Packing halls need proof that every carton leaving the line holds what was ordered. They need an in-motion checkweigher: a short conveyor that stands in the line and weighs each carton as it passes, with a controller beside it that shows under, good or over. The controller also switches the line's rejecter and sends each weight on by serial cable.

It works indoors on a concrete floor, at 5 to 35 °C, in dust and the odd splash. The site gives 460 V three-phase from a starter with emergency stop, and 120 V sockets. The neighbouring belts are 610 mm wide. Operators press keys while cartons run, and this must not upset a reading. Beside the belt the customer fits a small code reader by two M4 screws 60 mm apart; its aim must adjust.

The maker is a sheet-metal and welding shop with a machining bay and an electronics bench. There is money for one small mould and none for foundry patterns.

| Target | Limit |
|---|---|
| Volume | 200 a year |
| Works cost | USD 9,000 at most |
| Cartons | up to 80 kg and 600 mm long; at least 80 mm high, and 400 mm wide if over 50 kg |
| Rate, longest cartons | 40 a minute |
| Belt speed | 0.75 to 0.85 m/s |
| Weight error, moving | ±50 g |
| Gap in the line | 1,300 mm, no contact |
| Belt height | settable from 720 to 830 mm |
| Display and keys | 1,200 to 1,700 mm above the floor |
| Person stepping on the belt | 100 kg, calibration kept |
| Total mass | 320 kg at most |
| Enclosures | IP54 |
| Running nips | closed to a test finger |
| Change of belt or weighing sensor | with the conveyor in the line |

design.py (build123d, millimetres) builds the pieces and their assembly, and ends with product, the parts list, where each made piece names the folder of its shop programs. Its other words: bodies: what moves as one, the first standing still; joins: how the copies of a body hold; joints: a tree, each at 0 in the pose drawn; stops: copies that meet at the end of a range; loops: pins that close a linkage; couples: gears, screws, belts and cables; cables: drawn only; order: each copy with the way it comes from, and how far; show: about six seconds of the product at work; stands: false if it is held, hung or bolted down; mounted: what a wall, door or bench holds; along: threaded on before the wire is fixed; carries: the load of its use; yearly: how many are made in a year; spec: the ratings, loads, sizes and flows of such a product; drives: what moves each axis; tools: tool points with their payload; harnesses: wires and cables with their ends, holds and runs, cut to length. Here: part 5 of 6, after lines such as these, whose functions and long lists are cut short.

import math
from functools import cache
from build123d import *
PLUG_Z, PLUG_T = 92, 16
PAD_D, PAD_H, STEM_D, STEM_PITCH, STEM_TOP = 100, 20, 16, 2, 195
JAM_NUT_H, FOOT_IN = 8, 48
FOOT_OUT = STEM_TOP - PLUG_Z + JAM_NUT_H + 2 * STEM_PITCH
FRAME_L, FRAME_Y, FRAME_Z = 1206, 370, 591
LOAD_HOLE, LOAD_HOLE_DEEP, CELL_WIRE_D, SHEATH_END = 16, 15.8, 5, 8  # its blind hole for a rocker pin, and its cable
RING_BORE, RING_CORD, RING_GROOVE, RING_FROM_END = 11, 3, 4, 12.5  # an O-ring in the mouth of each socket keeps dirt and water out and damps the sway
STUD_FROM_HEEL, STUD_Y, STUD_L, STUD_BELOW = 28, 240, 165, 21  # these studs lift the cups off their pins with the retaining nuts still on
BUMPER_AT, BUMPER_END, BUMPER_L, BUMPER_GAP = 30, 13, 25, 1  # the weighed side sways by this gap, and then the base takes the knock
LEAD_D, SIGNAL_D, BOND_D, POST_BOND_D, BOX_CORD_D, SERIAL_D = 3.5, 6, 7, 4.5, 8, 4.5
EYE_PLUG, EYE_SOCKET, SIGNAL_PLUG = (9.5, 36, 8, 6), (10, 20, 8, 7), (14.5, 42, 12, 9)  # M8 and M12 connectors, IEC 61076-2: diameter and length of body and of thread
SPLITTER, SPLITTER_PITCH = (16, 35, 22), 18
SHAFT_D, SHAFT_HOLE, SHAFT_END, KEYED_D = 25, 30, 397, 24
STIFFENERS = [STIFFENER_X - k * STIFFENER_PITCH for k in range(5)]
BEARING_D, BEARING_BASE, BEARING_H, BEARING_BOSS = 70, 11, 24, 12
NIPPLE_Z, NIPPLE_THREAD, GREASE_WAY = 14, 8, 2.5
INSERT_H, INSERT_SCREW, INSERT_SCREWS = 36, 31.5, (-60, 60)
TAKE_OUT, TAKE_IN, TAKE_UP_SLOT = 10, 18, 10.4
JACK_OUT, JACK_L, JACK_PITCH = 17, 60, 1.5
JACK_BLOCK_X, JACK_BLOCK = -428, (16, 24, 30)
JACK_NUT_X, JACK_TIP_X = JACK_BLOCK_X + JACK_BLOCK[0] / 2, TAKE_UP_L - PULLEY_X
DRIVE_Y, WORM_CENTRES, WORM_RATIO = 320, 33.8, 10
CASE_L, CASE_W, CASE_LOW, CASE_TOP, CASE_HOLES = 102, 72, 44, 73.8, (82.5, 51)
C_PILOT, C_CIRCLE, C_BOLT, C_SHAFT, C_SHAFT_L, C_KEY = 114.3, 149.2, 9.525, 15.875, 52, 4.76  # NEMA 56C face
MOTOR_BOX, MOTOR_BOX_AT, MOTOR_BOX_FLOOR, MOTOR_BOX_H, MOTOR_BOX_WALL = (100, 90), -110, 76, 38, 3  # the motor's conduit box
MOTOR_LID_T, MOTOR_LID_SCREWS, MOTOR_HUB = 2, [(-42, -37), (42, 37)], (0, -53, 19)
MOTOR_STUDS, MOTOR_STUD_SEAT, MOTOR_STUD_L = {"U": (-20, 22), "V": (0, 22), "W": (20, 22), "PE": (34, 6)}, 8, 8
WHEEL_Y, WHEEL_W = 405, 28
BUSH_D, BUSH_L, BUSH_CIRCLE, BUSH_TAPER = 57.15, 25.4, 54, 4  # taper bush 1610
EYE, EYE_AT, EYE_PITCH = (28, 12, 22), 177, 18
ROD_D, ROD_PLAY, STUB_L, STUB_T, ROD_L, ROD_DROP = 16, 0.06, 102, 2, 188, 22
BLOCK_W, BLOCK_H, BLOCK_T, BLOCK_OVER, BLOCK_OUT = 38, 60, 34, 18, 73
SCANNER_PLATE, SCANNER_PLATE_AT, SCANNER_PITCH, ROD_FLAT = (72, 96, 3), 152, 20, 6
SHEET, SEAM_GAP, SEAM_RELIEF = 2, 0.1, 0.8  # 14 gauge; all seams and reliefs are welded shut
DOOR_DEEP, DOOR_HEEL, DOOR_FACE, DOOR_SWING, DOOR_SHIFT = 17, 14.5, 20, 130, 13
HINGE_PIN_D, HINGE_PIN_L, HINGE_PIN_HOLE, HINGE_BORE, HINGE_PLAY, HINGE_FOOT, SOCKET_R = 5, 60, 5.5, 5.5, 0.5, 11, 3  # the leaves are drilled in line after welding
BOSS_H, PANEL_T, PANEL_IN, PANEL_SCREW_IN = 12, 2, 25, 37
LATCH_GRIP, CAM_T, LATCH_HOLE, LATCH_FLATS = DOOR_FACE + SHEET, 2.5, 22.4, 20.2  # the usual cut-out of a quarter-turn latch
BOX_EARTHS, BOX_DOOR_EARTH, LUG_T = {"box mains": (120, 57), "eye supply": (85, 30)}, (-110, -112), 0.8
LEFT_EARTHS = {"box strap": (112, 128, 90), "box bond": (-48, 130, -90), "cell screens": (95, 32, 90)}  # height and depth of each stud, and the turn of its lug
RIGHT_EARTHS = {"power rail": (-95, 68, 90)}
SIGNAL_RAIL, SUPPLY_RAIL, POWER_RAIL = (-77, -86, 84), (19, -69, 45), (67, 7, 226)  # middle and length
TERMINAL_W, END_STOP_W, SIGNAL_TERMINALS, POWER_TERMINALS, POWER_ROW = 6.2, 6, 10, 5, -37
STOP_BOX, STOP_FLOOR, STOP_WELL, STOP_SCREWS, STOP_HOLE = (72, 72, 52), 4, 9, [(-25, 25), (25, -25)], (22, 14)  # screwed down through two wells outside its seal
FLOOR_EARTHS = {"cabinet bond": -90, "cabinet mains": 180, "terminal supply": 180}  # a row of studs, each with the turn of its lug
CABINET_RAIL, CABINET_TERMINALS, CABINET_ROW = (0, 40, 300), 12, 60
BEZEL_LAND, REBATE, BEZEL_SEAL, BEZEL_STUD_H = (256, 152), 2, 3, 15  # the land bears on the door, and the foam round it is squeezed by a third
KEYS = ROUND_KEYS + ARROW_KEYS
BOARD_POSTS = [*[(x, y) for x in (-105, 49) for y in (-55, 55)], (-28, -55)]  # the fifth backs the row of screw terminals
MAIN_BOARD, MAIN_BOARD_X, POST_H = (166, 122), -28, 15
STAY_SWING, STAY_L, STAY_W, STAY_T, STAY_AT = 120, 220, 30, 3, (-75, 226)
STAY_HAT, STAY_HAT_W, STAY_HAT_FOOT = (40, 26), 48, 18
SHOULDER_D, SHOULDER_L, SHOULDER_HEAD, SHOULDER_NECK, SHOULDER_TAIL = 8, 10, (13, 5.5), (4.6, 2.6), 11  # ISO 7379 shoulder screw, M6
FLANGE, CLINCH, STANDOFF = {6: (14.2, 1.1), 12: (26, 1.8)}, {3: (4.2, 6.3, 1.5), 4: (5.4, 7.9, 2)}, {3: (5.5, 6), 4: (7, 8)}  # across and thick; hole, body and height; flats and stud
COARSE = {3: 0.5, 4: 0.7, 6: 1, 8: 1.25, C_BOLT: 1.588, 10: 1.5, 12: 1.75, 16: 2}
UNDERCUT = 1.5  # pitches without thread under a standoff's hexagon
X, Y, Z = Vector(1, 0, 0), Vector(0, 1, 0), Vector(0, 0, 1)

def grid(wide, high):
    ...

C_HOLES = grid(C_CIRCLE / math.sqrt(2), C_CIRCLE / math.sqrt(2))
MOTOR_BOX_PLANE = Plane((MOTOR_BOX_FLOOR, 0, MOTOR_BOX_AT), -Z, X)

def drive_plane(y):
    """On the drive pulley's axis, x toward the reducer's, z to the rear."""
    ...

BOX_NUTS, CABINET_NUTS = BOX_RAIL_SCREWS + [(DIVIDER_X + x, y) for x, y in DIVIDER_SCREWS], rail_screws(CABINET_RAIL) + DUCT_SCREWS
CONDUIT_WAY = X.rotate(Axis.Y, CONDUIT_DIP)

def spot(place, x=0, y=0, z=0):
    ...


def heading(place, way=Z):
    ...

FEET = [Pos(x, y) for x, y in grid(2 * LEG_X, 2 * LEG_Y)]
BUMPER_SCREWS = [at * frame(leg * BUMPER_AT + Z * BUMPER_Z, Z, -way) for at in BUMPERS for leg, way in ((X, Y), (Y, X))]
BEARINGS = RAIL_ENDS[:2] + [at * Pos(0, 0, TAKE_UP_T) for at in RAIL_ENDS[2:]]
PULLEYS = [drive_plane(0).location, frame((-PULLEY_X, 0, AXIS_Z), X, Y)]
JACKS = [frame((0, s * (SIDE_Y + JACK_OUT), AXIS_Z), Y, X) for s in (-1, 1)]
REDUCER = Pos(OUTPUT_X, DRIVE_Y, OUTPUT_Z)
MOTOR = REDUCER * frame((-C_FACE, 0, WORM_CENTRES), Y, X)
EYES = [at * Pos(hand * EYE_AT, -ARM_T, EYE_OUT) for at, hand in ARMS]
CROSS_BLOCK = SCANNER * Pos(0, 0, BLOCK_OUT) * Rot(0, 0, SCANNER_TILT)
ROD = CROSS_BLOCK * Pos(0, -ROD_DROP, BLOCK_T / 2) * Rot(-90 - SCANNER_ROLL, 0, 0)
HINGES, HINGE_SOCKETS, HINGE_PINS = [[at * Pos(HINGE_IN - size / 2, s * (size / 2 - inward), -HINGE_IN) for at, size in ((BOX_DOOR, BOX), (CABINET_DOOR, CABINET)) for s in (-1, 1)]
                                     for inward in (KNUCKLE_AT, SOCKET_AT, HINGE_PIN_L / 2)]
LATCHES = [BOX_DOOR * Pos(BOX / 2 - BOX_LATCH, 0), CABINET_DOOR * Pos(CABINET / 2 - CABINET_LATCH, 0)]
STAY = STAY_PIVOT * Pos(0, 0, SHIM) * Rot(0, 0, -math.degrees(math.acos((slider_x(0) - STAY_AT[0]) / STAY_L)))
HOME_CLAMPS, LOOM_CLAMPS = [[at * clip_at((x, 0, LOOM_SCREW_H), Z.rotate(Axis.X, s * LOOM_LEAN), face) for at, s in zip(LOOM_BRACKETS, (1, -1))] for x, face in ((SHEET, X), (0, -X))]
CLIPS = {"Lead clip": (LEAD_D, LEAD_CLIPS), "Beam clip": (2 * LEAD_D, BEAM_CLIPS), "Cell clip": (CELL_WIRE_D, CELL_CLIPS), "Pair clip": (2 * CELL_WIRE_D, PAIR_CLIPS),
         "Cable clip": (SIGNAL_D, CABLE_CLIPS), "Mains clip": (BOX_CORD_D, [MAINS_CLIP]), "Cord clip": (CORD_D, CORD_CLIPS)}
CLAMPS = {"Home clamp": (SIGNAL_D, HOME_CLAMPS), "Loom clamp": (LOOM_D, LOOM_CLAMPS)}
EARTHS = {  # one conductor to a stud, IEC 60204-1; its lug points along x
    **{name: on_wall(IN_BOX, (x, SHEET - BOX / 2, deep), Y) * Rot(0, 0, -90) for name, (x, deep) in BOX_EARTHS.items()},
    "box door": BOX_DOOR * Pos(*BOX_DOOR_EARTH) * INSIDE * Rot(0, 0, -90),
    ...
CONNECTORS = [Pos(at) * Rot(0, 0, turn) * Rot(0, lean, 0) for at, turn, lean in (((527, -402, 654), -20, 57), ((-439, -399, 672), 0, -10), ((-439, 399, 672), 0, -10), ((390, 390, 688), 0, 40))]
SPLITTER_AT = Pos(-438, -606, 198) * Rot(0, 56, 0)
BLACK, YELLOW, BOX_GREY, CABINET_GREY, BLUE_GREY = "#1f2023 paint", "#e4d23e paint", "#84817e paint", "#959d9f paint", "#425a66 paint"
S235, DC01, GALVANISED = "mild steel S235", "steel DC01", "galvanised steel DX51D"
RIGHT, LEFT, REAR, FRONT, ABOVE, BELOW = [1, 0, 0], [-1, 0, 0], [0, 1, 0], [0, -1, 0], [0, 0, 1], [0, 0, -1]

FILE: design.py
def made(material, finish, *names, **more):
    return {name: {"folder": name.lower().replace(" ", "_").replace("-", "_"), "material": material, "finish": finish, **more} for name in names}


def standard(size, *names):
    return {name: {"bought": size, "finish": "zinc steel"} for name in names}


def unit(name, material, finish, grams, *threads, **more):
    return {"bought": name, "material": material, "finish": finish, "grams": grams, **({"threads": list(threads)} if threads else {}), **more}


def thread(male, d, start, way, length, pitch=None):
    return {"male": male, "d": d, "pitch": pitch or COARSE[d], "from": list(Vector(*start)), "to": list(Vector(*start) + way * length)}


def entry_thread(d, length=8):
    return thread(True, d, (0, 0, 0), -Z, length, 1.5)


def lock_nut(d, flats, high):
    return unit(f"hex lock nut M{d}x1.5, {flats} across flats, {high} high", "brass", "nickel", round(0.0085 * high * (0.866 * flats ** 2 - 0.785 * d ** 2), 1), thread(False, d, (0, 0, 0), Z, high, 1.5))


def standoff(d, high, grams):
    (flats, stud), neck = STANDOFF[d], UNDERCUT * COARSE[d]
    return unit(f"male-female hexagon standoff M{d} x {high} + {stud}, {flats} across flats, brass", "brass", "brass", grams,
                thread(True, d, (0, 0, -neck), -Z, stud - neck), thread(False, d, (0, 0, high), -Z, stud))


BEARING = "three-bolt flange bracket ball bearing unit 205, shaft 25"
FOOT = "swivel levelling foot M16 x 160, steel base 100, 1500 kg"
MOTOR_UNIT = "induction motor NEMA 56C, 0.37 kW, 1725 rpm, 230/460 V three-phase, IP55"
REDUCER_UNIT = "worm gearbox reducer 133, ratio 10, 56C quill input, output shaft 19, 30 N m"
LATCH = "quarter-turn latch M22, slotted insert, IP65"
STOP_STATION = "emergency-stop station 72 x 72, latching mushroom button 40, twist to release, two positive-opening contacts, M20 knock-out, IP65"
SUPPLY = unit("rail power supply 120 V to 24 V 2.5 A 60 W, fused", "aluminium", "aluminium", 380)
RAIL_TERMINAL = unit("rail terminal 4 mm2 32 A", "PA6-GF30 V0", "#8e97a6 plastic", 8.7)
STUD_LOCK_NUT = unit("all-metal flange lock nut M12, flange 26, class 8, zinc plated, DIN 6927", "steel, class 8", "zinc steel", 22, thread(False, 12, (0, 0, 0), Z, 13.8))
EYE_THREADS = [thread(False, 3, (s * EYE_PITCH / 2, 0, 0), -Y, 8) for s in (-1, 1)]
CAM_THREAD = thread(False, 6, (0, 0, -LATCH_GRIP - CAM_T), Z, 10)
MOTOR_BOX_THREADS = [thread(False, 20, MOTOR_BOX_PLANE.from_local_coords(MOTOR_HUB), Y, 11, 1.5),
                     *[thread(False, 4, MOTOR_BOX_PLANE.from_local_coords((*p, MOTOR_BOX_H)), -X, 10) for p in MOTOR_LID_SCREWS],
                     *[thread(True, 4, MOTOR_BOX_PLANE.from_local_coords((*p, MOTOR_STUD_SEAT)), X, MOTOR_STUD_L) for p in MOTOR_STUDS.values()]]

pieces = {
    **made(S235, BLACK, "Base rail", "Cross rail", "Upright", "Leg", "Tie angle", "Cell seat", "Box standard", "Bumper post", "Bumper bracket",
           "Front weigh tube", "Rear weigh tube", "Tube cap", "Weigh angle", "Drive beam", "Mount nut strip", "Reducer plate",
           "Front side rail", "Rear side rail", "Bed stiffener", "Nut plate", "Post", "Post plate", "Post gusset", "Post cap", "Cabinet bar", "Stop arm", "Stop standard"),
    **made(S235, BLACK, "Leg plug", threads=[thread(False, STEM_D, (0, 0, 0), Z, PLUG_T)]),
    **made(S235, BLACK, "Jack block", threads=[thread(False, 10, (-JACK_BLOCK[0] / 2, 0, JACK_OUT), X, JACK_BLOCK[0])]),
    **made(S235, BLACK, "Bed"),  # the sliding face under the belt is masked
    **made(S235, YELLOW, "Pulley shell", "Pulley disc"),  # the belt's track is masked
    **made(S235, YELLOW, "Nip guard", "Drive guard back", "Bearing sleeve", "Output sleeve"),
    **made("UHMW-PE", "black plastic", "Nip cheek"),
    **made(S235, "steel", "Deck nut strip"),
    **made("structural steel S355", "steel", "Drive shaft", "Tail shaft"),
    **made(S235, "zinc steel", "Cell spacer", "Take-up plate", "Drive guard post", "Drive guard spacer", "Scanner foot", "Scanner stub", "Scanner rod", "Scanner plate", "Stay link"),
    **made(DC01, YELLOW, "Right corner guard", "Left corner guard", "Drive guard rim", "Drive guard face"),
    **made("stainless steel 420", "stainless steel", "Load pin", "Load cup"),
    **made("stainless steel 304", "stainless steel", "Right eye arm", "Left eye arm"),
    **made("aluminium 6061-T6", "aluminium", "Scanner block", "Bezel"),
    **made("aluminium 5052-H32", "aluminium", "Data plate"),
    **made("aluminium 5052-H32", "#63636e paint", "Rating plate"),
    **made(DC01, BOX_GREY, "Box wrapper", "Box roof", "Box floor", "Box door"),
    **made(DC01, CABINET_GREY, "Cabinet wrapper", "Cabinet roof", "Cabinet floor", "Cabinet door", "Stay rail", "Stay bracket", "Loom bracket"),
    **{f"{case} {part}": made(S235, coat, part)[part] for case, coat in (("Box", BOX_GREY), ("Cabinet", CABINET_GREY)) for part in ("door bar", "hinge pin leaf", "hinge socket leaf")},
    **made(GALVANISED, "zinc steel", "Box panel", "Cabinet panel", "Divider", "Terminal cover"),
    **made("foam", "dark grey foam", "Box gasket", "Cabinet gasket", "Bezel gasket"),  # closed-cell EPDM
    **made("rubber EPDM", "#c4c6d0 rubber", "Key seal"),
    **made("PC", "#2d4a78 plastic", "Fascia"),
    **made("PC", "#1c62b0 plastic", "Display window"),  # tinted contrast filter
    **made("FR4", "green", "Summing board", "Key board", "Main board"),

    # Screws on the weighed side that have no lock nut are set with medium thread locker.
    **standard("ISO4017 M6x8", "Cam screw"),
    **standard("ISO4017 M6x10", "Guard tab screw", "Arm screw"),
    **standard("ISO4017 M6x12", "Box bolt"),
    **standard("ISO4017 M6x20", "Drive guard bolt"),
    **standard("ISO4017 M8x12", "Cabinet bolt"),
    **standard("ISO4017 M8x20", "Overload stop"),
    **standard("ISO4017 M8x25", "Deck bolt", "Mount bolt", "Bumper screw"),
    **standard("ISO4017 M10x30", "Bearing bolt"),
    **standard("ISO4017 M10x35", "Take-up bolt"),
    **standard("ISO4017 M12x75", "Cell bolt"),
    **standard(f"ISO4017 M10x{JACK_L}", "Jack screw"),
    **standard("ISO7380 M6x10", "Guard end screw", "Panel screw"),
    **standard("ISO7380 M6x12", "Scanner foot screw", "Nip guard screw"),
    **standard("ISO7380 M8x16", "Drive guard screw"),
    **standard("ISO10642 M8x20", "Reducer screw"),
    **standard("ISO7045 M3x6", "Summing screw", "Key board screw", "Main board screw"),
    **standard("ISO7045 M3x10", "Eye screw"),
    **standard("ISO7045 M4x6", "Box rail screw", "Cabinet rail screw", "Duct screw"),
    **standard("ISO7045 M4x8", "Divider screw", "Cover screw"),
    **standard("ISO7045 M4x10", "Motor lid screw", "Stop box screw"),
    **standard("ISO7045 M4x12", "Scanner plate screw", "Clamp screw"),
    **standard("TAPPING 4.8x25", "Cheek screw"),
    **standard("ISO4026 M6x6", "Bearing set screw"),
    **standard("ISO4026 M6x8", "Rod set screw"),
    **standard("ISO4026 M8x10", "Stub set screw"),
    **standard(f"ROD M12x{STUD_L}", "Lifting stud"),
    **standard("CLINCH M3", "Summing nut"),
    **standard("CLINCH M4", "Panel nut"),
    **standard("ISO4032 M4", "Clamp nut", "Motor terminal nut"),
    **standard("ISO4032 M6", "Earth nut"),
    **standard("ISO4032 M12", "Stud nut", "Cell nut"),
    **standard("ISO4035 M8", "Overload stop nut", "Bumper lock nut"),
    **standard("ISO4035 M10", "Jack lock nut"),
    **standard("ISO4035 M16", "Foot jam nut"),
    **standard("ISO7040 M6", "Stay nut"),
    **standard("DIN137 M6", "Earth spring washer"),
    **standard("ISO7089 M4", "Motor terminal washer"),
    **standard("ISO7089 M6", "Earth washer"),
    **standard("ISO7089 M8", "Deck washer", "Mount washer"),
    **{name: {"bought": "ISO7045 M4x8", "finish": "blackened steel"} for name in ("Saddle screw", "Clip screw")},
    "Pin O-ring": {"bought": f"ORING {RING_BORE}x{RING_CORD}", "material": "rubber NBR", "finish": "black rubber"},  # 70 Shore, fitted with grease
    "Friction washer": {"bought": "NYLON M8", "finish": "white plastic"},

    "Cup bolt": unit("hex flange bolt M6 x 12, class 8.8, zinc plated, DIN 6921", "steel, class 8.8", "zinc steel", 7.5, thread(True, 6, (0, 0, -2), -Z, 10)),
    "Tension bolt": unit("hex flange bolt M6 x 45, fully threaded, class 8.8, zinc plated", "steel, class 8.8", "zinc steel", 13.5, thread(True, 6, (0, 0, -2), -Z, 43)),
    "Lifting nut": STUD_LOCK_NUT,
    "Retaining nut": STUD_LOCK_NUT,
    "Stay washer": unit("plain washer for pins, 9 x 16 x 2, DIN 1441", "steel", "zinc steel", 2.2),
    "Wave washer": unit("wave spring washer DIN137 B 8.4 x 15 x 0.8, for M8", "spring steel", "bright steel", 0.76),
    "Hinge pin": unit(f"grooved pin {HINGE_PIN_D} x {HINGE_PIN_L}, half-length grooves, ISO 8741", "steel", "zinc steel", 9.2),
    "Foot pad": unit(FOOT, "steel", "dark grey paint", 650),
    "Foot stem": unit(FOOT, "steel", "zinc steel", 310, thread(True, STEM_D, (0, 0, 36), Z, STEM_TOP - 36)),
    "Load cell": unit("load cell, welded stainless beam, 113 kg, 130 x 31.8 x 31.8, blind load hole, 2 mV/V, 350 ohm, class C3, compensated -10 to 40 C, IP67, with its cable",
                      "stainless steel 17-4PH", "stainless steel", 900),
    "Bearing housing": unit(BEARING, "cast iron", BLUE_GREY, 620, thread(False, 6, (BEARING_D / 2, 0, NIPPLE_Z), -X, NIPPLE_THREAD)),
    "Bearing insert": unit(BEARING, "bearing steel", "steel", 180, *[thread(False, 6, Vector(SHAFT_D / 2, 0, INSERT_SCREW).rotate(Axis.Z, turn), X.rotate(Axis.Z, turn), 4.5) for turn in INSERT_SCREWS]),
    "Bearing cap": unit("push-on end cap for bearing unit 205", "PP", "black plastic", 16),
    "Grease nipple": unit("straight grease nipple M6, 7 across flats, 16 long", "zinc steel", "zinc steel", 3.1, thread(True, 6, (0, 0, 0), -Z, 5.5)),
    "Belt": unit("conveyor belt, PVC on polyester, 610 x 2590 x 2, with a flush spiral lace", "rubber", "#777876 rubber", 3800, flexible=True),
    "Motor case": unit(MOTOR_UNIT, "steel", BLUE_GREY, 10060, *[thread(False, C_BOLT, p, -Z, 16) for p in C_HOLES], *MOTOR_BOX_THREADS),
    "Motor lid": unit("conduit box lid 100 x 90 with its gasket, as it comes with the NEMA 56C frame", "steel", BLUE_GREY, 140),
    "Motor shaft": unit(MOTOR_UNIT, "steel", "steel", 240),
    "Motor key": unit("parallel key 3/16 x 3/16 x 1 3/8 in, steel C45", "steel C45", "steel", 6),
    "Motor bolt": unit("hexagon bolt 3/8-16 x 1 in, grade 5", "steel", "zinc steel", 21, thread(True, C_BOLT, (0, 0, 0), -Z, 25.4)),
    "Reducer housing": unit(REDUCER_UNIT, "cast iron", BLUE_GREY, 6500, *[thread(False, 8, (x, y, CASE_TOP), -Z, 14) for x, y in grid(*CASE_HOLES)]),
    "Reducer worm": unit(REDUCER_UNIT, "case-hardening steel", "steel", 450),
    "Reducer output": unit(REDUCER_UNIT, "steel and bronze", "steel", 650),
    "Large timing pulley": unit("timing pulley HTD 8M, 40 teeth, 20 mm belt, for taper bush 1610", "cast iron", "blackened steel", 1150, *[thread(False, C_BOLT, (0, s * BUSH_CIRCLE / 2, WHEEL_W), -Z, 16) for s in (-1, 1)]),
    "Small timing pulley": unit("timing pulley HTD 8M, 34 teeth, 20 mm belt, for taper bush 1610", "cast iron", "blackened steel", 680, *[thread(False, C_BOLT, (0, s * BUSH_CIRCLE / 2, WHEEL_W), -Z, 16) for s in (-1, 1)]),
    "Shaft bush": unit("taper bush 1610, bore 24", "cast iron", "blackened steel", 330),
    "Output bush": unit("taper bush 1610, bore 19", "cast iron", "blackened steel", 370),
    "Bush screw": unit("socket set screw 3/8-16 x 5/8 in", "steel", "blackened steel", 7, thread(True, C_BOLT, (0, 0, 0), -Z, 16)),
    "Shaft key": unit("parallel key DIN6885 A 8 x 7 x 22, steel C45", "steel C45", "steel", 9),
    "Output key": unit("parallel key DIN6885 A 6 x 6 x 22, steel C45", "steel C45", "steel", 6),
    "Timing belt": unit("timing belt round-tooth 8 mm, 20 wide, endless, 1120 long, 140 teeth", "rubber", "black rubber", 107, flexible=True),
    "Eye sender": unit("photoelectric sensor 28 x 22 x 12, through-beam sender, 24 V, IP67", "ABS", "#e4d23e plastic", 20, *EYE_THREADS),
    "Eye receiver": unit("photoelectric sensor 28 x 22 x 12, through-beam receiver, PNP 24 V, IP67", "ABS", "black plastic", 20, *EYE_THREADS),
    **{name: unit(f"moulded nylon cable clip {d} mm for an M4 screw", "PA6", "black plastic", round(0.25 + 0.06 * d, 1)) for name, (d, _) in {**CLIPS, **CLAMPS}.items()},
    **{f"{case} tie mount": unit("self-adhesive cable tie mount 19 x 19", "PA6", "white plastic", 0.9) for case in ("Box", "Cabinet")},
    "Cord grommet": unit("rubber grommet for a 16 mm hole, 16 x 9, 6 mm panel", "rubber EPDM", "black rubber", 2, flexible=True),
    "Divider grommet": unit("rubber grommet for a 12 mm hole, 12 x 8, 2 mm panel", "rubber EPDM", "black rubber", 0.7, flexible=True),
    "Cable saddle": unit("round cable tie mount 22, M4, black", "PA6", "black plastic", 1.5),
    "Lead marker": unit("clip-on cable marker for 3.5 mm cable, 40 long", "PVC", "white plastic", 0.6),
    "Cord keeper": unit("twin cord clip for 8 mm cord, soft PVC", "PVC", "black plastic", 1.1, flexible=True),
    "Seal tag": unit("verification tag 118 x 8, on a cord", "PP", "#b8533c plastic", 0.8),
    "Stub plug": unit("finned end plug for round tube 16 x 2, head 15.5", "polyethylene", "black plastic", 0.7, flexible=True),
    "Document pocket": unit("self-adhesive document pocket 140 x 150", "PVC", "clear", 12),
    "Edge trim": unit("push-on edge trim 10 x 14 for 2 mm sheet, 260 long", "rubber EPDM", "#e6dcc0 rubber", 36),
    "Summing standoff": standoff(3, POST_H, 3.34),
    "Main standoff": standoff(3, POST_H, 3.34),
    "Bezel standoff": standoff(4, BEZEL_STUD_H, 5.41),
    **{name: unit(f"DIN rail 35 x 7.5, slotted, {rail[2]} long", "steel", "zinc steel", round(0.33 * rail[2]))
       for name, rail in (("Signal rail", SIGNAL_RAIL), ("Supply rail", SUPPLY_RAIL), ("Power rail", POWER_RAIL), ("Cabinet rail", CABINET_RAIL))},
    "Signal terminal": RAIL_TERMINAL,
    "Power terminal": unit("push-in rail terminal 4 mm2 32 A 800 V", "PA6-GF30 V0", "#8e97a6 plastic", 10),
    "Marker strip": unit("blank push-in marker strip, 3 fields at 6.2", "PA6", "white plastic", 0.3),
    "Cabinet terminal": RAIL_TERMINAL,
    "Earth terminal": unit("earthing rail terminal 4 mm2, its metal foot clamped on the rail", "PA6-GF30 V0", "#5fae4a plastic", 13),
    "End stop": unit("rail end stop clip 6 wide", "PA6-GF30 V0", "#8e97a6 plastic", 9),
    "Eye supply": SUPPLY,
    "Terminal supply": SUPPLY,
    "Breaker": unit("circuit breaker 1-pole C2 230 V", "PA6-GF30 V0", "light grey plastic", 67),
    "Output relay": unit("interface relay 24 V 6 A", "PA6-GF30 V0", "light grey plastic", 29),
    "Supply jumper": unit("plug-in jumper bar for rail terminals, 4 poles at 6.2, 32 A", "copper", "#c0303a plastic", 4),
    "Wire duct": unit("slotted wiring duct 25 x 40, 300 long", "PVC", "grey plastic", 50),
    "Duct lid": unit("snap-on lid for wiring duct 25, 300 long", "PVC", "grey plastic", 21),
    **{name: unit(f"nylon dome gland M12 x 1.5, closed on a {d} mm sheath, 15 across flats, 22 high", "PA6", "dark grey plastic", 4, entry_thread(12))
       for name, d in (("Signal gland", SIGNAL_D), ("Cell gland", CELL_WIRE_D), ("Lead gland", LEAD_D))},
    "Cord gland": unit("nylon dome gland M20 x 1.5 for cable to 8 mm, 25 across flats, 32 high", "PA6", "black plastic", 13, entry_thread(20)),
    "Bond gland": unit("nylon dome gland M20 x 1.5, closed on a 7 mm sheathed core, 25 across flats, 32 high", "PA6", "dark grey plastic", 14, entry_thread(20)),
    **{name: unit("nylon dome gland M20 x 1.5 for cable to 9 mm, 25 across flats, 32 high", "PA6", "light grey plastic", 13, entry_thread(20)) for name in ("Power gland", "Motor gland")},
    "Cabinet gland": unit("nylon dome gland M25 x 1.5 with a three-hole seal, 32 across flats, 34 high", "PA6", "#5c5e62 plastic", 20, entry_thread(25)),
    "Mains gland": unit("nylon dome cable gland M25 x 1.5, closed on a 9 mm cord, 32 across flats, 34 high", "PA6", "dark grey plastic", 22, entry_thread(25)),
    "Cable tie": unit("nylon cable tie 4.8 wide, trimmed", "PA6", "black plastic", 0.8, flexible=True),
    "Hank tie": unit("nylon cable tie 4.8 wide, natural, trimmed", "PA6", "white plastic", 0.8, flexible=True),
    "Loop tie": unit("nylon cable tie 3.6 wide, trimmed", "PA6", "black plastic", 0.3, flexible=True),
    "Eye plug": unit("moulded M8 cable connector, male, 4 poles, IP67", "TPU", "dark grey plastic", 4, thread(True, EYE_PLUG[2], (0, 0, 0), -Z, EYE_PLUG[3], 1)),
    "Eye socket": unit("moulded M8 cable connector, female, 4 poles, IP67", "TPU", "#d9a92a plastic", 2, thread(False, EYE_SOCKET[2], (0, 0, 0), Z, EYE_SOCKET[3], 1)),
    "Signal plug": unit("moulded M12 cable connector, male, 4 poles, IP67", "TPU", "black plastic", 11, thread(True, SIGNAL_PLUG[2], (0, 0, 0), -Z, SIGNAL_PLUG[3], 1)),
    "Signal splitter": unit("M12 Y connector, 4 poles wired in parallel, third port capped, IP67", "TPU", "dark grey plastic", 18,
                            *[thread(False, SIGNAL_PLUG[2], (0, s * SPLITTER_PITCH / 2, 0), -Z, SIGNAL_PLUG[3] + 1, 1) for s in (-1, 1)]),
    "Blanking plug": unit("blanking plug M20 x 1.5, nylon, IP68", "PA6", "grey plastic", 6, entry_thread(20)),
    "Signal gland nut": lock_nut(12, 15, 2.8),
    "Cord gland nut": lock_nut(20, 24, 3),
    "Cabinet gland nut": lock_nut(25, 30, 3.5),
    "Latch nut": lock_nut(22, 27, 4),
    "Conduit elbow": unit("liquid-tight conduit elbow 1/2 in, M20 x 1.5, with compression nut", "zinc", "zinc steel", 110, entry_thread(20, 10)),
    "Conduit": unit("liquid-tight flexible conduit 1/2 in, 350 long", "PVC", "#9a9a9c plastic", 150),
    "Conduit connector": unit("liquid-tight conduit connector 1/2 in, straight, with compression nut", "zinc", "zinc steel", 60),
    "Mains plug": unit("NEMA mains plug 5-15P, 125 V 15 A, rewirable", "PA6", "black plastic", 60),
    "Cabinet mains plug": unit("NEMA mains plug 5-15P, 125 V 13 A, moulded on its cord", "PVC", "black plastic", 36),
    "Box bolt washer": unit("sealing washer M6, 6.4 x 12 x 1.6, steel with a bonded EPDM lip", "steel", "zinc steel", 1),
    "Cabinet bolt washer": unit("sealing washer M8, 8.4 x 16 x 1.6, steel with a bonded EPDM lip", "steel", "zinc steel", 1.7),
    "Panel boss": unit("tapped weld stud M6, 12 x 12", S235, "steel", 8, thread(False, 6, (0, 0, BOSS_H), -Z, 10)),
    "Stay screw": unit("shoulder screw 8 x 10, M6, ISO 7379, 12.9", "alloy steel 12.9", "blackened steel", 11.1, thread(True, 6, (0, 0, -SHOULDER_NECK[1]), -Z, SHOULDER_TAIL - SHOULDER_NECK[1])),
    "Latch housing": unit(LATCH, "zinc", "black paint", 35, entry_thread(22, 19)),
    "Box latch insert": unit(LATCH, "zinc", "black paint", 20, CAM_THREAD),
    "Cabinet latch insert": unit(LATCH, "zinc", "chrome", 20, CAM_THREAD),
    "Box latch cam": unit("flat cam 44 for a quarter-turn latch, square 8", "steel", "zinc steel", 17),
    "Cabinet latch cam": unit("flat cam 31 for a quarter-turn latch, square 8", "steel", "zinc steel", 12),
    "Earth stud": unit("earthing weld stud M6 x 12 with a flange of 12, steel 4.8, copper plated", S235, "copper plated steel", 3, thread(True, 6, (0, 0, 1.5), Z, 10.5)),
    "Floor anchor": unit("concrete screw 8 x 70, thread 10, hexagon head 13, with a washer of 34", "steel", "zinc steel", 34),
    "Display": unit("graphic LCD module 128 x 64 dots, 104 x 58, lit, 5 V, serial, solder pins", "glass", "#1c62b0 plastic", 60),
    "Board socket": unit("board connector, pin socket 2 x 10 at 2.54, 8.5 high, solder tails", "PBT", "black plastic", 1.8),
    "Board header": unit("board connector, stacking pin header 2 x 10 at 2.54, body 6 high, solder tails", "PBT", "black plastic", 1.8),
    "Push key": unit("sealed tact switch 12 x 12 with a round button 12 high, 2.6 N", "PA6", "black plastic", 1.3),
    "Stop box": unit(STOP_STATION, "PC", "#e4d23e plastic", 150, thread(False, STOP_HOLE[0], (0, 0, STOP_BOX[2]), -Z, STOP_HOLE[1], 1.5)),
    "Stop button": unit(STOP_STATION, "PA6", "#c0303a plastic", 40, entry_thread(STOP_HOLE[0], 12)),
}


def copies(name, last, first=1):
    return [f"{name}-{k}" for k in range(first, last + 1)]


def some(name, *numbers):
    return [f"{name}-{k}" for k in numbers]


def earth_point(name):
    """The stud, and what goes on it above the wire's ring."""
    return [f"Earth {part}-{list(EARTHS).index(name) + 1}" for part in ("stud", "washer", "spring washer", "nut")]


def studs(*names):
    return [earth_point(name)[0] for name in names]


def joined(how, one, *others):
    return [[other, one, how] for other in others]


def put(names, way=None, travel=40, **more):
    return {"put": [names] if isinstance(names, str) else names, **({"from": way, "travel": travel} if way else {}), **more}


def each(names, way, travel):
    return [put(name, way, travel) for name in names]


def group(name, *steps):
    return {"group": name, "steps": list(steps)}


CORNERS = [(1, 1, 1), (2, 1, 2), (3, 2, 1), (4, 2, 2)]  # number of the corner, of its end and of its side
SIDES = [(1, FRONT), (2, REAR)]
WEIGH_TUBES, SIDE_RAILS = ["Front weigh tube-1", "Rear weigh tube-1"], ["Front side rail-1", "Rear side rail-1"]
BED_STIFFENERS = copies("Bed stiffener", len(STIFFENERS))
SHAFTS, INWARD = [(1, "Drive shaft-1"), (2, "Tail shaft-1")], {1: LEFT, 2: RIGHT}
CASES = [(1, "Box"), (2, "Cabinet")]
ON_FLOOR, ON_DOOR = {"Box": BOX_EARTHS, "Cabinet": FLOOR_EARTHS}, {"Box": ["box door"], "Cabinet": ["cabinet door", "home screen"]}

PANEL_NUTS = copies("Panel nut", len(BOX_NUTS)), copies("Panel nut", len(BOX_NUTS + CABINET_NUTS), len(BOX_NUTS) + 1)

joins = [  # welds are MIG fillets and seams; studs and bosses are welded by capacitor discharge
    *[join for k, end, side in CORNERS for join in (
        *joined("weld", f"Base rail-{side}", f"Cross rail-{end}", f"Leg-{k}", f"Upright-{k}"),
        *joined("weld", f"Leg-{k}", f"Cross rail-{end}", f"Leg plug-{k}", f"Tie angle-{end}"),
        *joined("weld", f"Upright-{k}", f"Cell seat-{k}"),
        *joined("weld", WEIGH_TUBES[side - 1], f"Tube cap-{k}", f"Weigh angle-{end}"),
        *joined("weld", f"Tie angle-{end}", f"Bumper post-{k}"),
        *joined("weld", f"Weigh angle-{end}", f"Bumper bracket-{k}"),
        *joined("rests", f"Load cell-{k}", f"Load pin-{k}"),
        *joined("rests", f"Load pin-{k}", f"Load cup-{k}"))],
    *joined("weld", "Drive beam-1", *WEIGH_TUBES, *copies("Mount nut strip", 2)),
    *[[f"Deck nut strip-{k}", rail, "weld"] for k, rail in enumerate(WEIGH_TUBES, 1)],  # across both ends, and plug welds between the bolts
    *joined("weld", "Base rail-1", *copies("Box standard", 2)), ["Stop standard-1", "Base rail-2", "weld"],
    *joined("weld", "Base rail-1", *studs("base to box", "base to cabinet")), *joined("weld", "Tie angle-2", *studs("fixed side")), *joined("weld", "Weigh angle-2", *studs("weighed side")),
    *[join for k, rail in enumerate(SIDE_RAILS, 1) for join in joined("weld", rail, "Bed-1", f"Jack block-{k}", *BED_STIFFENERS)],
    *joined("weld", "Bed-1", *BED_STIFFENERS),
    *[join for k, shaft in SHAFTS for disc in copies("Pulley disc", 2 * k, 2 * k - 1) for join in joined("weld", disc, shaft, f"Pulley shell-{k}")],
    *[[f"Bearing cap-{k}", f"Bearing housing-{on}", "snap"] for k, on in ((1, 1), (2, 3), (3, 4))],
    *joined("glue", "Front side rail-1", *copies("Data plate", 2)),
    *joined("press", "Shaft bush-1", "Drive shaft-1", "Large timing pulley-1"),  # each bush slips on loose, and its screws wedge it between shaft and hub
    *joined("press", "Output bush-1", "Reducer output-1", "Small timing pulley-1"),
    *joined("weld", "Drive guard face-1", *copies("Drive guard rim", 2)), *joined("weld", "Drive guard back-1", "Bearing sleeve-1", "Output sleeve-1"),
    ["Scanner stub-1", "Scanner foot-1", "weld"], ["Stub plug-1", "Scanner stub-1", "press"],
    *[join for k, case in CASES for join in (
        *joined("weld", f"{case} wrapper-1", f"{case} roof-1", f"{case} floor-1", *copies("Panel boss", 4 * k, 4 * k - 3), *copies(f"{case} hinge pin leaf", 2)),
        *joined("weld", f"{case} floor-1", *studs(*ON_FLOOR[case])),
        *joined("weld", f"{case} door-1", *studs(*ON_DOOR[case]), *copies(f"{case} hinge socket leaf", 2)),
        *joined("glue", f"{case} door-1", f"{case} gasket-1"))],
    *[[f"Hinge pin-{2 * k - 2 + n}", f"{case} hinge socket leaf-{n}", "press"] for k, case in CASES for n in (1, 2)],
    *[join for case, k, n in (("Box", 1, 1), ("Box", 2, 2), ("Cabinet", 1, 2)) for join in joined("weld", f"{case} door bar-{k}", f"{case} door-1", f"{case} hinge socket leaf-{n}")],
    ["Document pocket-1", "Box door-1", "glue"], ["Rating plate-1", "Cabinet door-1", "glue"], ["Edge trim-1", "Divider-1", "clamp"],
    *joined("clamp", "Signal rail-1", *copies("End stop", 2)), *joined("clamp", "Power rail-1", *copies("End stop", 4, 3)),
    *joined("clamp", "Supply rail-1", *copies("End stop", 6, 5)), *joined("clamp", "Cabinet rail-1", *copies("End stop", 14, 7)),
    *joined("weld", "Box wrapper-1", *studs(*LEFT_EARTHS, *RIGHT_EARTHS)), *joined("weld", "Cabinet roof-1", *studs("cabinet strap")),
    *joined("press", "Supply jumper-1", *copies("Signal terminal", 4)), *joined("press", "Supply jumper-2", *copies("Signal terminal", 10, 7)),  # sprung contacts
    *joined("press", "Marker strip-1", *copies("Power terminal", 3)),
    *[[f"Duct lid-{k}", f"Wire duct-{k}", "snap"] for k in (1, 2)],
    ["Stay rail-1", "Cabinet door-1", "weld"], ["Stay bracket-1", "Cabinet floor-1", "weld"], ["Loom bracket-1", "Cabinet wrapper-1", "weld"], ["Loom bracket-2", "Cabinet door-1", "weld"],  # spot welds
    *joined("glue", "Divider-1", *copies("Box tie mount", 3)), ["Box tie mount-4", "Box floor-1", "glue"], ["Box tie mount-5", "Box wrapper-1", "glue"],
    *joined("glue", "Cabinet wrapper-1", *copies("Cabinet tie mount", 3)), *joined("glue", "Cabinet floor-1", *copies("Cabinet tie mount", 6, 4)), ["Cabinet tie mount-7", "Cabinet panel-1", "glue"],
    *joined("crimp", "Conduit-1", "Conduit elbow-1", "Conduit connector-1"),  # compression nuts close their ferrules on it, and can be undone
    ["Mains plug-1", "Box roof-1", "rests"],
    *joined("weld", "Post-1", "Post plate-1", "Post cap-1", *copies("Post gusset", 4), *copies("Cabinet bar", 2), "Stop arm-1"),
    *joined("weld", "Post plate-1", *copies("Post gusset", 4)),
    *joined("glue", "Bezel-1", "Display window-1", "Key seal-1", "Bezel gasket-1"), *joined("glue", "Key seal-1", "Fascia-1", "Display window-1"),
    *joined("press", "Box panel-1", *copies("Summing nut", 4), *PANEL_NUTS[0]), *joined("press", "Cabinet panel-1", *PANEL_NUTS[1]),  # clinched: the sheet flows into each nut's undercut
    *joined("solder", "Key board-1", "Display-1", "Board socket-1", *copies("Push key", len(KEYS))),
    ["Board header-1", "Main board-1", "solder"],
]

bodies = {
    "frame": [],
    "drive pulley": ["Pulley shell-1", "Drive shaft-1", *copies("Pulley disc", 2), *copies("Bearing insert", 2), *copies("Bearing set screw", 4),
                     "Shaft key-1", "Shaft bush-1", "Large timing pulley-1", *copies("Bush screw", 2)],
    "reducer output": ["Reducer output-1", "Output key-1", "Output bush-1", "Small timing pulley-1", *copies("Bush screw", 4, 3)],
    "motor rotor": ["Motor shaft-1", "Motor key-1", "Reducer worm-1"],
    "take-up": [*copies("Take-up plate", 2), *copies("Bearing housing", 4, 3), *copies("Nut plate", 4, 3), *copies("Take-up bolt", 6),
                *copies("Bearing cap", 3, 2), *copies("Grease nipple", 4, 3), "Nip guard-2", *copies("Nip guard screw", 8, 5), *copies("Nip cheek", 4, 3), *copies("Cheek screw", 8, 5)],
    "tail pulley": ["Pulley shell-2", "Tail shaft-1", *copies("Pulley disc", 4, 3), *copies("Bearing insert", 4, 3), *copies("Bearing set screw", 8, 5)],
    **{f"jack screw {k}": [f"Jack screw-{k}"] for k in (1, 2)},
    **{f"jack nut {k}": [f"Jack lock nut-{k}"] for k in (1, 2)},
    **{f"foot {k}": [f"Foot stem-{k}", f"Foot pad-{k}"] for k in range(1, 5)},  # the pad swivels, and stays still while its stem turns
    **{f"jam nut {k}": [f"Foot jam nut-{k}"] for k in range(1, 5)},
    "scanner bracket": ["Scanner block-1", "Stub set screw-1", *copies("Rod set screw", 2)],
    "scanner rod": ["Scanner rod-1", "Scanner plate-1", *copies("Scanner plate screw", 2)],
    "box door": ["Box door-1", *copies("Box door bar", 2), "Box gasket-1", "Document pocket-1", *copies("Box hinge socket leaf", 2), *copies("Hinge pin", 2), "Latch housing-1", "Latch nut-1", *earth_point("box door")],
    "box latch": ["Box latch insert-1", "Box latch cam-1", "Cam screw-1"],
    "cabinet door": ["Cabinet door-1", "Cabinet door bar-1", "Cabinet gasket-1", "Rating plate-1", *copies("Cabinet hinge socket leaf", 2), *copies("Hinge pin", 4, 3), "Latch housing-2", "Latch nut-2", *earth_point("cabinet door"), *earth_point("home screen"),
                     "Bezel gasket-1", "Bezel-1", "Key seal-1", "Fascia-1", "Display window-1", "Key board-1", "Display-1", *copies("Push key", len(KEYS)), *copies("Key board screw", 4),
                     *copies("Main standoff", len(BOARD_POSTS)), "Main board-1", *copies("Main board screw", len(BOARD_POSTS)), "Board socket-1", "Board header-1",
                     *copies("Bezel standoff", 4), "Terminal cover-1", *copies("Cover screw", 4), "Stay rail-1",
                     "Loom bracket-2", "Home clamp-2", "Loom clamp-2", "Clamp screw-2", "Clamp nut-2"],
    "door stay": ["Stay link-1", "Stay screw-2", "Stay nut-2"],
    "cabinet latch": ["Cabinet latch insert-1", "Cabinet latch cam-1", "Cam screw-2"],
}


def joint(name, kind, on, place, axis, **more):
    return {"name": name, "type": kind, "on": on, "moves": name, "at": spot(place), "axis": axis, **more}


JACK_TURNS = [-360 * TAKE_OUT / JACK_PITCH, 360 * ((JACK_NUT_X - JACK_TIP_X) / JACK_PITCH + 2)]
FOOT_TURNS = [-360 * FOOT_IN / STEM_PITCH, 360 * FOOT_OUT / STEM_PITCH]

# The eye arms, the reducer's plate, the overload stops, the bumper screws and the studs' nuts are set once and locked; they, the keys, the stop buttons and the breaker's toggle have no joint
joints = [
    joint("drive pulley", "hinge", "frame", PULLEYS[0], REAR),
    joint("reducer output", "hinge", "frame", REDUCER, REAR),
    joint("motor rotor", "hinge", "frame", MOTOR, RIGHT),
    # the belt pulls each side against its own jack screw, which sets the tracking, and three bolts clamp it; both sides are one slide
    joint("take-up", "slide", "frame", PULLEYS[1], RIGHT, range=[-TAKE_OUT, TAKE_IN], after={f"jack screw {k}": 360 * TAKE_IN / JACK_PITCH for k in (1, 2)}, holds_by=["Jack screw-1", "Take-up plate-1"]),
    joint("tail pulley", "hinge", "take-up", PULLEYS[1], REAR),
    *[joint(f"jack screw {k}", "screw", "frame", at * Pos(0, 0, JACK_BLOCK_X), RIGHT, pitch=JACK_PITCH, range=JACK_TURNS, comes_out=True,
            after={"take-up": -TAKE_OUT, f"jack nut {k}": -JACK_TURNS[0]}) for k, at in enumerate(JACKS, 1)],
    *[joint(f"jack nut {k}", "screw", f"jack screw {k}", at * Pos(0, 0, JACK_NUT_X), RIGHT, pitch=JACK_PITCH, range=[0, 360 * (JACK_TIP_X + JACK_L - JACK_NUT_X - 5) / JACK_PITCH]) for k, at in enumerate(JACKS, 1)],
    *[joint(f"foot {k}", "screw", "frame", at * Pos(0, 0, PLUG_Z), BELOW, pitch=STEM_PITCH, range=FOOT_TURNS, comes_out=True, after={f"jam nut {k}": FOOT_TURNS[0]}) for k, at in enumerate(FEET, 1)],
    *[joint(f"jam nut {k}", "screw", f"foot {k}", at * Pos(0, 0, PLUG_Z), ABOVE, pitch=STEM_PITCH, range=[FOOT_TURNS[0], 0]) for k, at in enumerate(FEET, 1)],
    joint("scanner bracket", "turn-slide", "frame", CROSS_BLOCK, FRONT, range={"slide": [-44.5, STUB_L - BLOCK_OUT], "turn": [-40, 260]}, comes_out=True, holds_by=["Stub set screw-1", "Scanner stub-1"]),
    joint("scanner rod", "turn-slide", "scanner bracket", ROD, list(ROD.x_axis.direction), range={"slide": [(BLOCK_W + SCANNER_PLATE[0]) / 2 - SCANNER_PLATE_AT, BLOCK_W], "turn": [-180, 180]},
          comes_out=True, holds_by=["Rod set screw-1", "Scanner rod-1"]),
    joint("box door", "hinge", "frame", HINGES[0], BELOW, range=[0, DOOR_SWING], after={"box latch": 90}, holds_by="hand"),
    joint("box latch", "hinge", "box door", LATCHES[0], FRONT, range=[0, 90], holds_by=["Latch housing-1", "Box latch insert-1"]),  # by its own seal, and the gasket's pull on its cam
    joint("cabinet door", "hinge", "frame", HINGES[2], BELOW, range=[0, STAY_SWING], after={"cabinet latch": 90}, holds_by="hand"),
    joint("door stay", "hinge", "frame", STAY, BELOW, holds_by=["Friction washer-2", "Stay link-1"]),  # turns only as far as the door leads its slider
    joint("cabinet latch", "hinge", "cabinet door", LATCHES[1], FRONT, range=[0, 90], holds_by=["Latch housing-2", "Cabinet latch insert-1"]),
]

couples = [  # the motor drives worm, timing belt and drive pulley in that order; listed from the pulley back
    {"follows": "tail pulley", "drive": "drive pulley", "between": ["Pulley shell-2", "Pulley shell-1"], "belt": "Belt-1"},
    {"follows": "reducer output", "drive": "drive pulley", "between": ["Small timing pulley-1", "Large timing pulley-1"], "belt": "Timing belt-1"},
    {"follows": "motor rotor", "drive": "reducer output", "ratio": WORM_RATIO, "between": ["Reducer worm-1", "Reducer output-1"], "unit": True},
]


def earthed(travel, *names):
    """Washers and nuts go on once the rings lie on these studs."""
    return [put(copy, heading(EARTHS[name]), travel) for name in names for copy in earth_point(name)[1:]]


def clipped(*names):
    """Each clip is sprung over its cable, and screwed down."""
    screws = [(name, k, at) for name, (_, places) in CLIPS.items() for k, at in enumerate(places, 1)]
    return [step for n, (name, k, at) in enumerate(screws, 1) if name in names for step in each([f"{name}-{k}", f"Clip screw-{n}"], heading(at), 60)]


def clamped(k):
    return [put(f"{name}-{k}", path=[heading(side[k - 1], 15 * Z), [0, 0, -40]])
            for name, side in (("Home clamp", HOME_CLAMPS), ("Loom clamp", LOOM_CLAMPS), ("Clamp screw", HOME_CLAMPS), ("Clamp nut", LOOM_CLAMPS))]


def welded_case(k, case, *on_floor):
    return [put(f"{case} wrapper-1"), put(copies("Panel boss", 4 * k, 4 * k - 3), FRONT, 300),
            put(f"{case} floor-1", BELOW), put(studs(*ON_FLOOR[case]), ABOVE, 80), *each(on_floor, ABOVE, 420), put(f"{case} roof-1", ABOVE),
            put(copies(f"{case} hinge pin leaf", 2), FRONT)]


def fitted_door(k, case, *welded):
    """Its earth nuts and clamps are run on by hand; they take their wires once it hangs, and stands open."""
    return [put(f"{case} door-1"), put(copies(f"{case} hinge socket leaf", 2), REAR), put(studs(*ON_DOOR[case]), REAR, 80), put(list(welded), REAR), put(f"{case} gasket-1", REAR),
            put([f"Latch housing-{k}", f"{case} latch insert-1"], FRONT), put(f"Latch nut-{k}", REAR),
            put(f"{case} latch cam-1", REAR), put(f"Cam screw-{k}", REAR), *earthed(40, *ON_DOOR[case])]


def hung_door(k, case, *lift):
    """The door is offered up and pushed home sideways, and its pins are driven in from below and above."""
    return [put(f"@{case.lower()} door", path=[[-DOOR_SHIFT, 0, 0], *lift, [0, -90, 0]]),
            put(f"Hinge pin-{2 * k - 1}", BELOW, HINGE_PIN_L + 5), put(f"Hinge pin-{2 * k}", ABOVE, HINGE_PIN_L + 5)]


order = [
    group("post", put("Post plate-1"), put("Post-1", ABOVE), put(copies("Post gusset", 4), ABOVE), put("Post cap-1", ABOVE), put([*copies("Cabinet bar", 2), "Stop arm-1"], FRONT)),
    put("@post"), put(copies("Floor anchor", 4), ABOVE),  # the floor is drilled before the conveyor stands over the rear pair
    *[group(f"foot {k}", put([f"Foot pad-{k}", f"Foot stem-{k}"]), put(f"Foot jam nut-{k}", ABOVE, 120)) for k in range(1, 5)],
    group("base", put("Base rail-1"), put(copies("Cross rail", 2), REAR), put("Base rail-2", REAR), put(copies("Leg", 4), ABOVE, 300), put(copies("Leg plug", 4), BELOW),
          put(copies("Upright", 4), ABOVE, 120), put(copies("Tie angle", 2), ABOVE, 80), put(copies("Bumper post", 4), ABOVE), put(copies("Cell seat", 4), ABOVE), put(copies("Box standard", 2), FRONT), put("Stop standard-1", REAR),
          put(studs("base to box"), FRONT, 80), put(studs("fixed side"), ABOVE, 80), put(studs("base to cabinet"), REAR, 80),
          *[put(f"Cord grommet-{k}", way) for k, way in SIDES], *[put(f"@foot {k}", BELOW, 110) for k in range(1, 5)]),
    put("@base", REAR, 300),
    put(copies("Overload stop nut", 4), ABOVE), put(copies("Overload stop", 4), ABOVE), put(copies("Cell spacer", 4), ABOVE),
    put(copies("Load cell", 4), ABOVE), *[put(copies("Cell bolt", 2 * k, 2 * k - 1), path=[[0, 0, -80], [0, 60 * (2 * side - 3), 0]]) for k, _, side in CORNERS],
    put(copies("Cell nut", 8), ABOVE),
    *[step for k in range(1, 5) for step in (
        group(f"load pin {k}", put(f"Load pin-{k}"), put(f"Pin O-ring-{2 * k - 1}", BELOW), put(f"Pin O-ring-{2 * k}", ABOVE)), put(f"@load pin {k}", ABOVE))],
    put(copies("Lifting stud", 4), ABOVE), put(copies("Stud nut", 4), ABOVE, 150), put(copies("Stud nut", 8, 5), BELOW), put(copies("Lifting nut", 4), ABOVE, 60),
    group("weigh frame", put("Front weigh tube-1"), put(copies("Weigh angle", 2), REAR), put("Rear weigh tube-1", REAR), put("Drive beam-1", BELOW), put(copies("Mount nut strip", 2), REAR, 130),
          put(copies("Deck nut strip", 2), LEFT, FRAME_L), put(copies("Tube cap", 2), LEFT), put(copies("Tube cap", 4, 3), RIGHT), put(copies("Bumper bracket", 4), BELOW),
          put(studs("weighed side"), BELOW, 80), put(copies("Load cup", 4), BELOW), put(copies("Cup bolt", 8), BELOW),
          *[put([f"Right corner guard-{k}", f"Left corner guard-{k}"], way, 60) for k, way in SIDES], put(copies("Guard tab screw", 4), BELOW),
          put(copies("Guard end screw", 2), LEFT), put(copies("Guard end screw", 4, 3), RIGHT)),
    put("@weigh frame", ABOVE, 150), put(copies("Retaining nut", 4), ABOVE, 60), *earthed(20, "fixed side", "weighed side"),
    *[step for k, at in enumerate(BUMPER_SCREWS, 1) for step in each([f"Bumper lock nut-{k}", f"Bumper screw-{k}"], list(at.z_axis.direction), BUMPER_L)],
    *[group(f"nip guard {k}", put(f"Nip guard-{k}"), put(copies("Nip cheek", 2 * k, 2 * k - 1), INWARD[3 - k]), put(copies("Cheek screw", 4 * k, 4 * k - 3), INWARD[k])) for k in INWARD],
    *[group(f"pulley {k}", put(f"Pulley shell-{k}"), put(f"Pulley disc-{2 * k - 1}", FRONT), put(f"Pulley disc-{2 * k}", REAR), put(shaft, REAR, 800),
            put(f"Nut plate-{2 * k - 1}", FRONT, 110), put(f"Nut plate-{2 * k}", REAR, 110),
            put(f"@nip guard {k}", INWARD[k], 80), put(copies("Nip guard screw", 4 * k, 4 * k - 3), INWARD[k])) for k, shaft in SHAFTS],
    group("deck", put("Bed-1"), put(BED_STIFFENERS, BELOW), *[put(SIDE_RAILS[k - 1], way) for k, way in SIDES], *[put(f"Jack block-{k}", way) for k, way in SIDES],
          put("@pulley 1", RIGHT, 150), put("@pulley 2", LEFT, 150),
          *[step for k, way in SIDES for step in (
              put(f"Take-up plate-{k}", way, 60), *[put([f"Bearing housing-{n}", f"Bearing insert-{n}"], way, 100) for n in (k, k + 2)],
              put(copies("Bearing bolt", 3 * k, 3 * k - 2) + copies("Take-up bolt", 3 * k, 3 * k - 2), way))],
          *[put(f"Bearing set screw-{2 * k + n}", list((at * Rot(0, 0, turn)).x_axis.direction), 20) for k, at in enumerate(BEARINGS) for n, turn in enumerate(INSERT_SCREWS, 1)],
          put(copies("Bearing cap", 2), FRONT), put("Bearing cap-3", REAR),
          put(copies("Grease nipple", 2), RIGHT), put(copies("Grease nipple", 4, 3), LEFT), put(copies("Jack lock nut", 2), RIGHT), put(copies("Jack screw", 2), RIGHT, 70),
          put("Belt-1", in_place="threaded")),
    put("@deck", ABOVE, 100), put(copies("Deck washer", 12), ABOVE), put(copies("Deck bolt", 12), ABOVE), put(copies("Data plate", 2), FRONT),
    # the eyes' leads are clipped to the weighed side while neither gearmotor nor junction box stands before their screws
    put(copies("Cable saddle", 2), FRONT), put(copies("Saddle screw", 2), FRONT), put(copies("Eye socket", 2), FRONT), put(copies("Eye socket", 4, 3), REAR),
    *clipped("Lead clip", "Beam clip"), put(copies("Lead marker", 4), ABOVE, 10),
    group("gearmotor", put(["Motor case-1", "Motor shaft-1"]), put("Motor key-1", REAR, 100), put(["Reducer housing-1", "Reducer worm-1", "Reducer output-1"], RIGHT, 70),
          put(copies("Motor bolt", 4), RIGHT), put("Reducer plate-1", ABOVE), put(copies("Reducer screw", 4), ABOVE), put("Motor gland-1", BELOW)),
    put("@gearmotor", REAR, 250),
    *[step for name in ("Mount washer", "Mount bolt") for step in (put(some(name, 1, 3), BELOW, 300), put(some(name, 2, 4), path=[[0, 0, -30], [0, 120, 0]]))],
    put(copies("Drive guard spacer", 2), REAR),
    group("guard back", put("Drive guard back-1"), put(["Bearing sleeve-1", "Output sleeve-1"], FRONT), put(copies("Drive guard post", 2), REAR), put(copies("Drive guard screw", 2), FRONT)),
    put("@guard back", REAR, 80), put(copies("Drive guard bolt", 2), REAR), put(["Shaft key-1", "Output key-1"], list(drive_plane(0).x_dir), 20),
    put(["Large timing pulley-1", "Small timing pulley-1"], REAR), put(["Shaft bush-1", "Output bush-1"], REAR), put(copies("Bush screw", 4), REAR),
    put("Timing belt-1", in_place="wound"),  # it is endless, and goes on together with the small pulley before that one's bush is tightened
    put(copies("Tension bolt", 2), RIGHT, 50),  # the mount bolts stay finger-tight until these have tensioned the belt
    group("guard cover", put("Drive guard face-1"), *each(copies("Drive guard rim", 2), FRONT, 60)), put("@guard cover", REAR, 60), put(copies("Drive guard screw", 4, 3), REAR),
    *[step for k, way in SIDES for step in (put([f"Right eye arm-{k}", f"Left eye arm-{k}"], way), put(copies("Arm screw", 4 * k, 4 * k - 3), way))],
    put(copies("Eye sender", 2), FRONT), put(copies("Eye receiver", 2), REAR),
    *[put(copies("Eye screw", 2 * k, 2 * k - 1), list(at.y_axis.direction)) for k, at in enumerate(EYES, 1)],
    *[put(f"Eye plug-{k}", heading(at), 15) for k, at in enumerate(CONNECTORS, 1)],
    group("scanner foot", put("Scanner foot-1"), put("Scanner stub-1", FRONT), put("Stub plug-1", FRONT)), put("@scanner foot", FRONT), put(copies("Scanner foot screw", 2), FRONT),
    group("scanner arm", put("Scanner block-1"), put("Scanner rod-1", list(ROD.x_axis.direction), 60), put(copies("Rod set screw", 2), FRONT),
          put("Scanner plate-1", list(ROD.z_axis.direction)), put(copies("Scanner plate screw", 2), list(ROD.z_axis.direction))),
    put("@scanner arm", FRONT, 60), put("Stub set screw-1", list(CROSS_BLOCK.y_axis.direction)),

    group("box", *welded_case(1, "Box"), put(studs(*LEFT_EARTHS), RIGHT, 80), put(studs(*RIGHT_EARTHS), LEFT, 80),
          put(["Signal gland-1", *copies("Cell gland", 4), *copies("Lead gland", 4), "Cord gland-1", "Bond gland-1"], LEFT), put(["Power gland-1", "Blanking plug-1"], RIGHT),
          put(["Conduit elbow-1", "Signal gland-2"], BELOW), put(["Signal gland nut-1", *copies("Signal gland nut", 10, 3), *copies("Cord gland nut", 2), "Box tie mount-5"], RIGHT, 20),
          put(some("Cord gland nut", 3, 5), LEFT, 20), put(["Cord gland nut-4", "Signal gland nut-2", "Box tie mount-4"], path=[[0, 0, 30], [20, 0, 0]])),
    put("@box", FRONT, 200), put(copies("Box bolt washer", 4), FRONT, 200), put(copies("Box bolt", 4), FRONT, 200),
    group("box panel", put("Box panel-1"), put([*PANEL_NUTS[0], *copies("Summing nut", 4)], REAR),
          put(["Signal rail-1", "Supply rail-1", "Power rail-1"], FRONT), put(copies("Box rail screw", 6), FRONT), *each(["End stop-6", "Eye supply-1", "End stop-5"], LEFT, 50),
          *each(["End stop-1", *copies("Signal terminal", SIGNAL_TERMINALS), "End stop-2"], ABOVE, 100), *each(["End stop-3", *copies("Power terminal", 3), *copies("Earth terminal", 2), "End stop-4"], ABOVE, 200),
          put([*copies("Supply jumper", 2), "Marker strip-1"], FRONT), put("Divider-1", FRONT, 150), put(copies("Divider screw", 2), FRONT, 150), put("Edge trim-1", FRONT),
          put("Divider grommet-1", RIGHT, 20), put(copies("Box tie mount", 3), LEFT, 20),
          put(copies("Summing standoff", 4), FRONT), put("Summing board-1", FRONT, 150), put(copies("Summing screw", 4), FRONT)),
    put("@box panel", FRONT, 200), put(copies("Panel screw", 4), FRONT, 200),
    put("Conduit-1", RIGHT), put("Conduit connector-1", list(CONDUIT_WAY)), put("Mains plug-1", ABOVE), *earthed(20, *BOX_EARTHS, *LEFT_EARTHS, *RIGHT_EARTHS, "base to box"),
    *clipped("Mains clip", "Cord clip"), put("Cord keeper-1", FRONT),
    *[put(copies(name, last), REAR) for name, last in (("Motor terminal washer", 4), ("Motor terminal nut", 4), ("Motor lid", 1), ("Motor lid screw", 2))],
    *clipped("Cell clip", "Pair clip"), put(copies("Hank tie", 2), in_place="tied"),

    group("cabinet", *welded_case(2, "Cabinet", "Stay bracket-1"), put(studs("cabinet strap"), BELOW), put("Loom bracket-1", RIGHT), put(["Cabinet gland-1", "Mains gland-1", *copies("Blanking plug", 3, 2)], BELOW),
          put(copies("Cabinet gland nut", 2) + copies("Cord gland nut", 7, 6), ABOVE, 100)),
    put("@cabinet", FRONT), put(copies("Cabinet bolt washer", 4), FRONT, 300), put(copies("Cabinet bolt", 4), FRONT, 300),
    *[step for k, way in SIDES for step in (put([f"Stop box-{k}", f"Stop button-{k}"], way), put(copies("Stop box screw", 2 * k, 2 * k - 1), way, 60))],
    group("cabinet panel", put("Cabinet panel-1"), put(PANEL_NUTS[1], REAR), put(["Cabinet rail-1", *copies("Wire duct", 2)], FRONT), put(copies("Cabinet rail screw", 2) + copies("Duct screw", 4), FRONT, 60),
          *each(["End stop-7", "Breaker-1", *copies("End stop", 9, 8), "Terminal supply-1", *copies("End stop", 11, 10), *copies("Output relay", 2), *copies("End stop", 13, 12),
                 *copies("Cabinet terminal", CABINET_TERMINALS), "End stop-14"], RIGHT, 300)),
    put("@cabinet panel", path=[[0, -60, 0], [15, 0, SHEET + STAY_HAT[1] + 0.5 - PANEL_IN], [0, -100, 0], [-15, 0, 0], [0, -140, 0]]),  # over the stay's bracket and past the loom's
    put(copies("Panel screw", 8, 5), FRONT, 300),
    put(copies("Cabinet tie mount", 3), RIGHT, 20), put(copies("Cabinet tie mount", 6, 4), ABOVE, 60), put("Cabinet tie mount-7", FRONT, 20),
    put("Cabinet mains plug-1", ABOVE), put("Signal splitter-1", FRONT), put(copies("Signal plug", 2), heading(SPLITTER_AT)),
    *clamped(1), *earthed(40, *FLOOR_EARTHS, "cabinet strap", "base to cabinet"), put(copies("Duct lid", 2), FRONT, 20), *clipped("Cable clip"),
    put([*copies("Cable tie", 4), *copies("Loop tie", 3), "Seal tag-1"], in_place="tied"),
    group("key board", put("Key board-1"), put(["Display-1", *copies("Push key", len(KEYS))], FRONT), put("Board socket-1", REAR)),
    group("main board", put("Main board-1"), put("Board header-1", FRONT)),
    group("terminal", put("Bezel-1"), put("Display window-1", FRONT), put("Key seal-1", FRONT), put("Fascia-1", FRONT), put("@key board", REAR), put(copies("Key board screw", 4) + copies("Main standoff", len(BOARD_POSTS)), REAR),
          put("@main board", REAR), put(copies("Main board screw", len(BOARD_POSTS)), REAR), put("Bezel gasket-1", REAR)),
    group("cabinet door", *fitted_door(2, "Cabinet", "Cabinet door bar-1", "Stay rail-1", "Loom bracket-2"), put("Rating plate-1", FRONT), put("@terminal", FRONT),
          put(copies("Bezel standoff", 4), REAR), put("Terminal cover-1", REAR), put(copies("Cover screw", 4), REAR, 60), *clamped(2)),
    group("stay", put("Stay link-1"), put("Stay screw-2", ABOVE), put("Stay nut-2", BELOW)),
    *each(["Friction washer-1", "@stay", "Friction washer-2", "Stay washer-1", "Wave washer-1", "Stay screw-1"], ABOVE, 40), put("Stay nut-1", path=[[0, 0, -SHOULDER_TAIL], [0, 35, 0], [0, 0, 60]]),
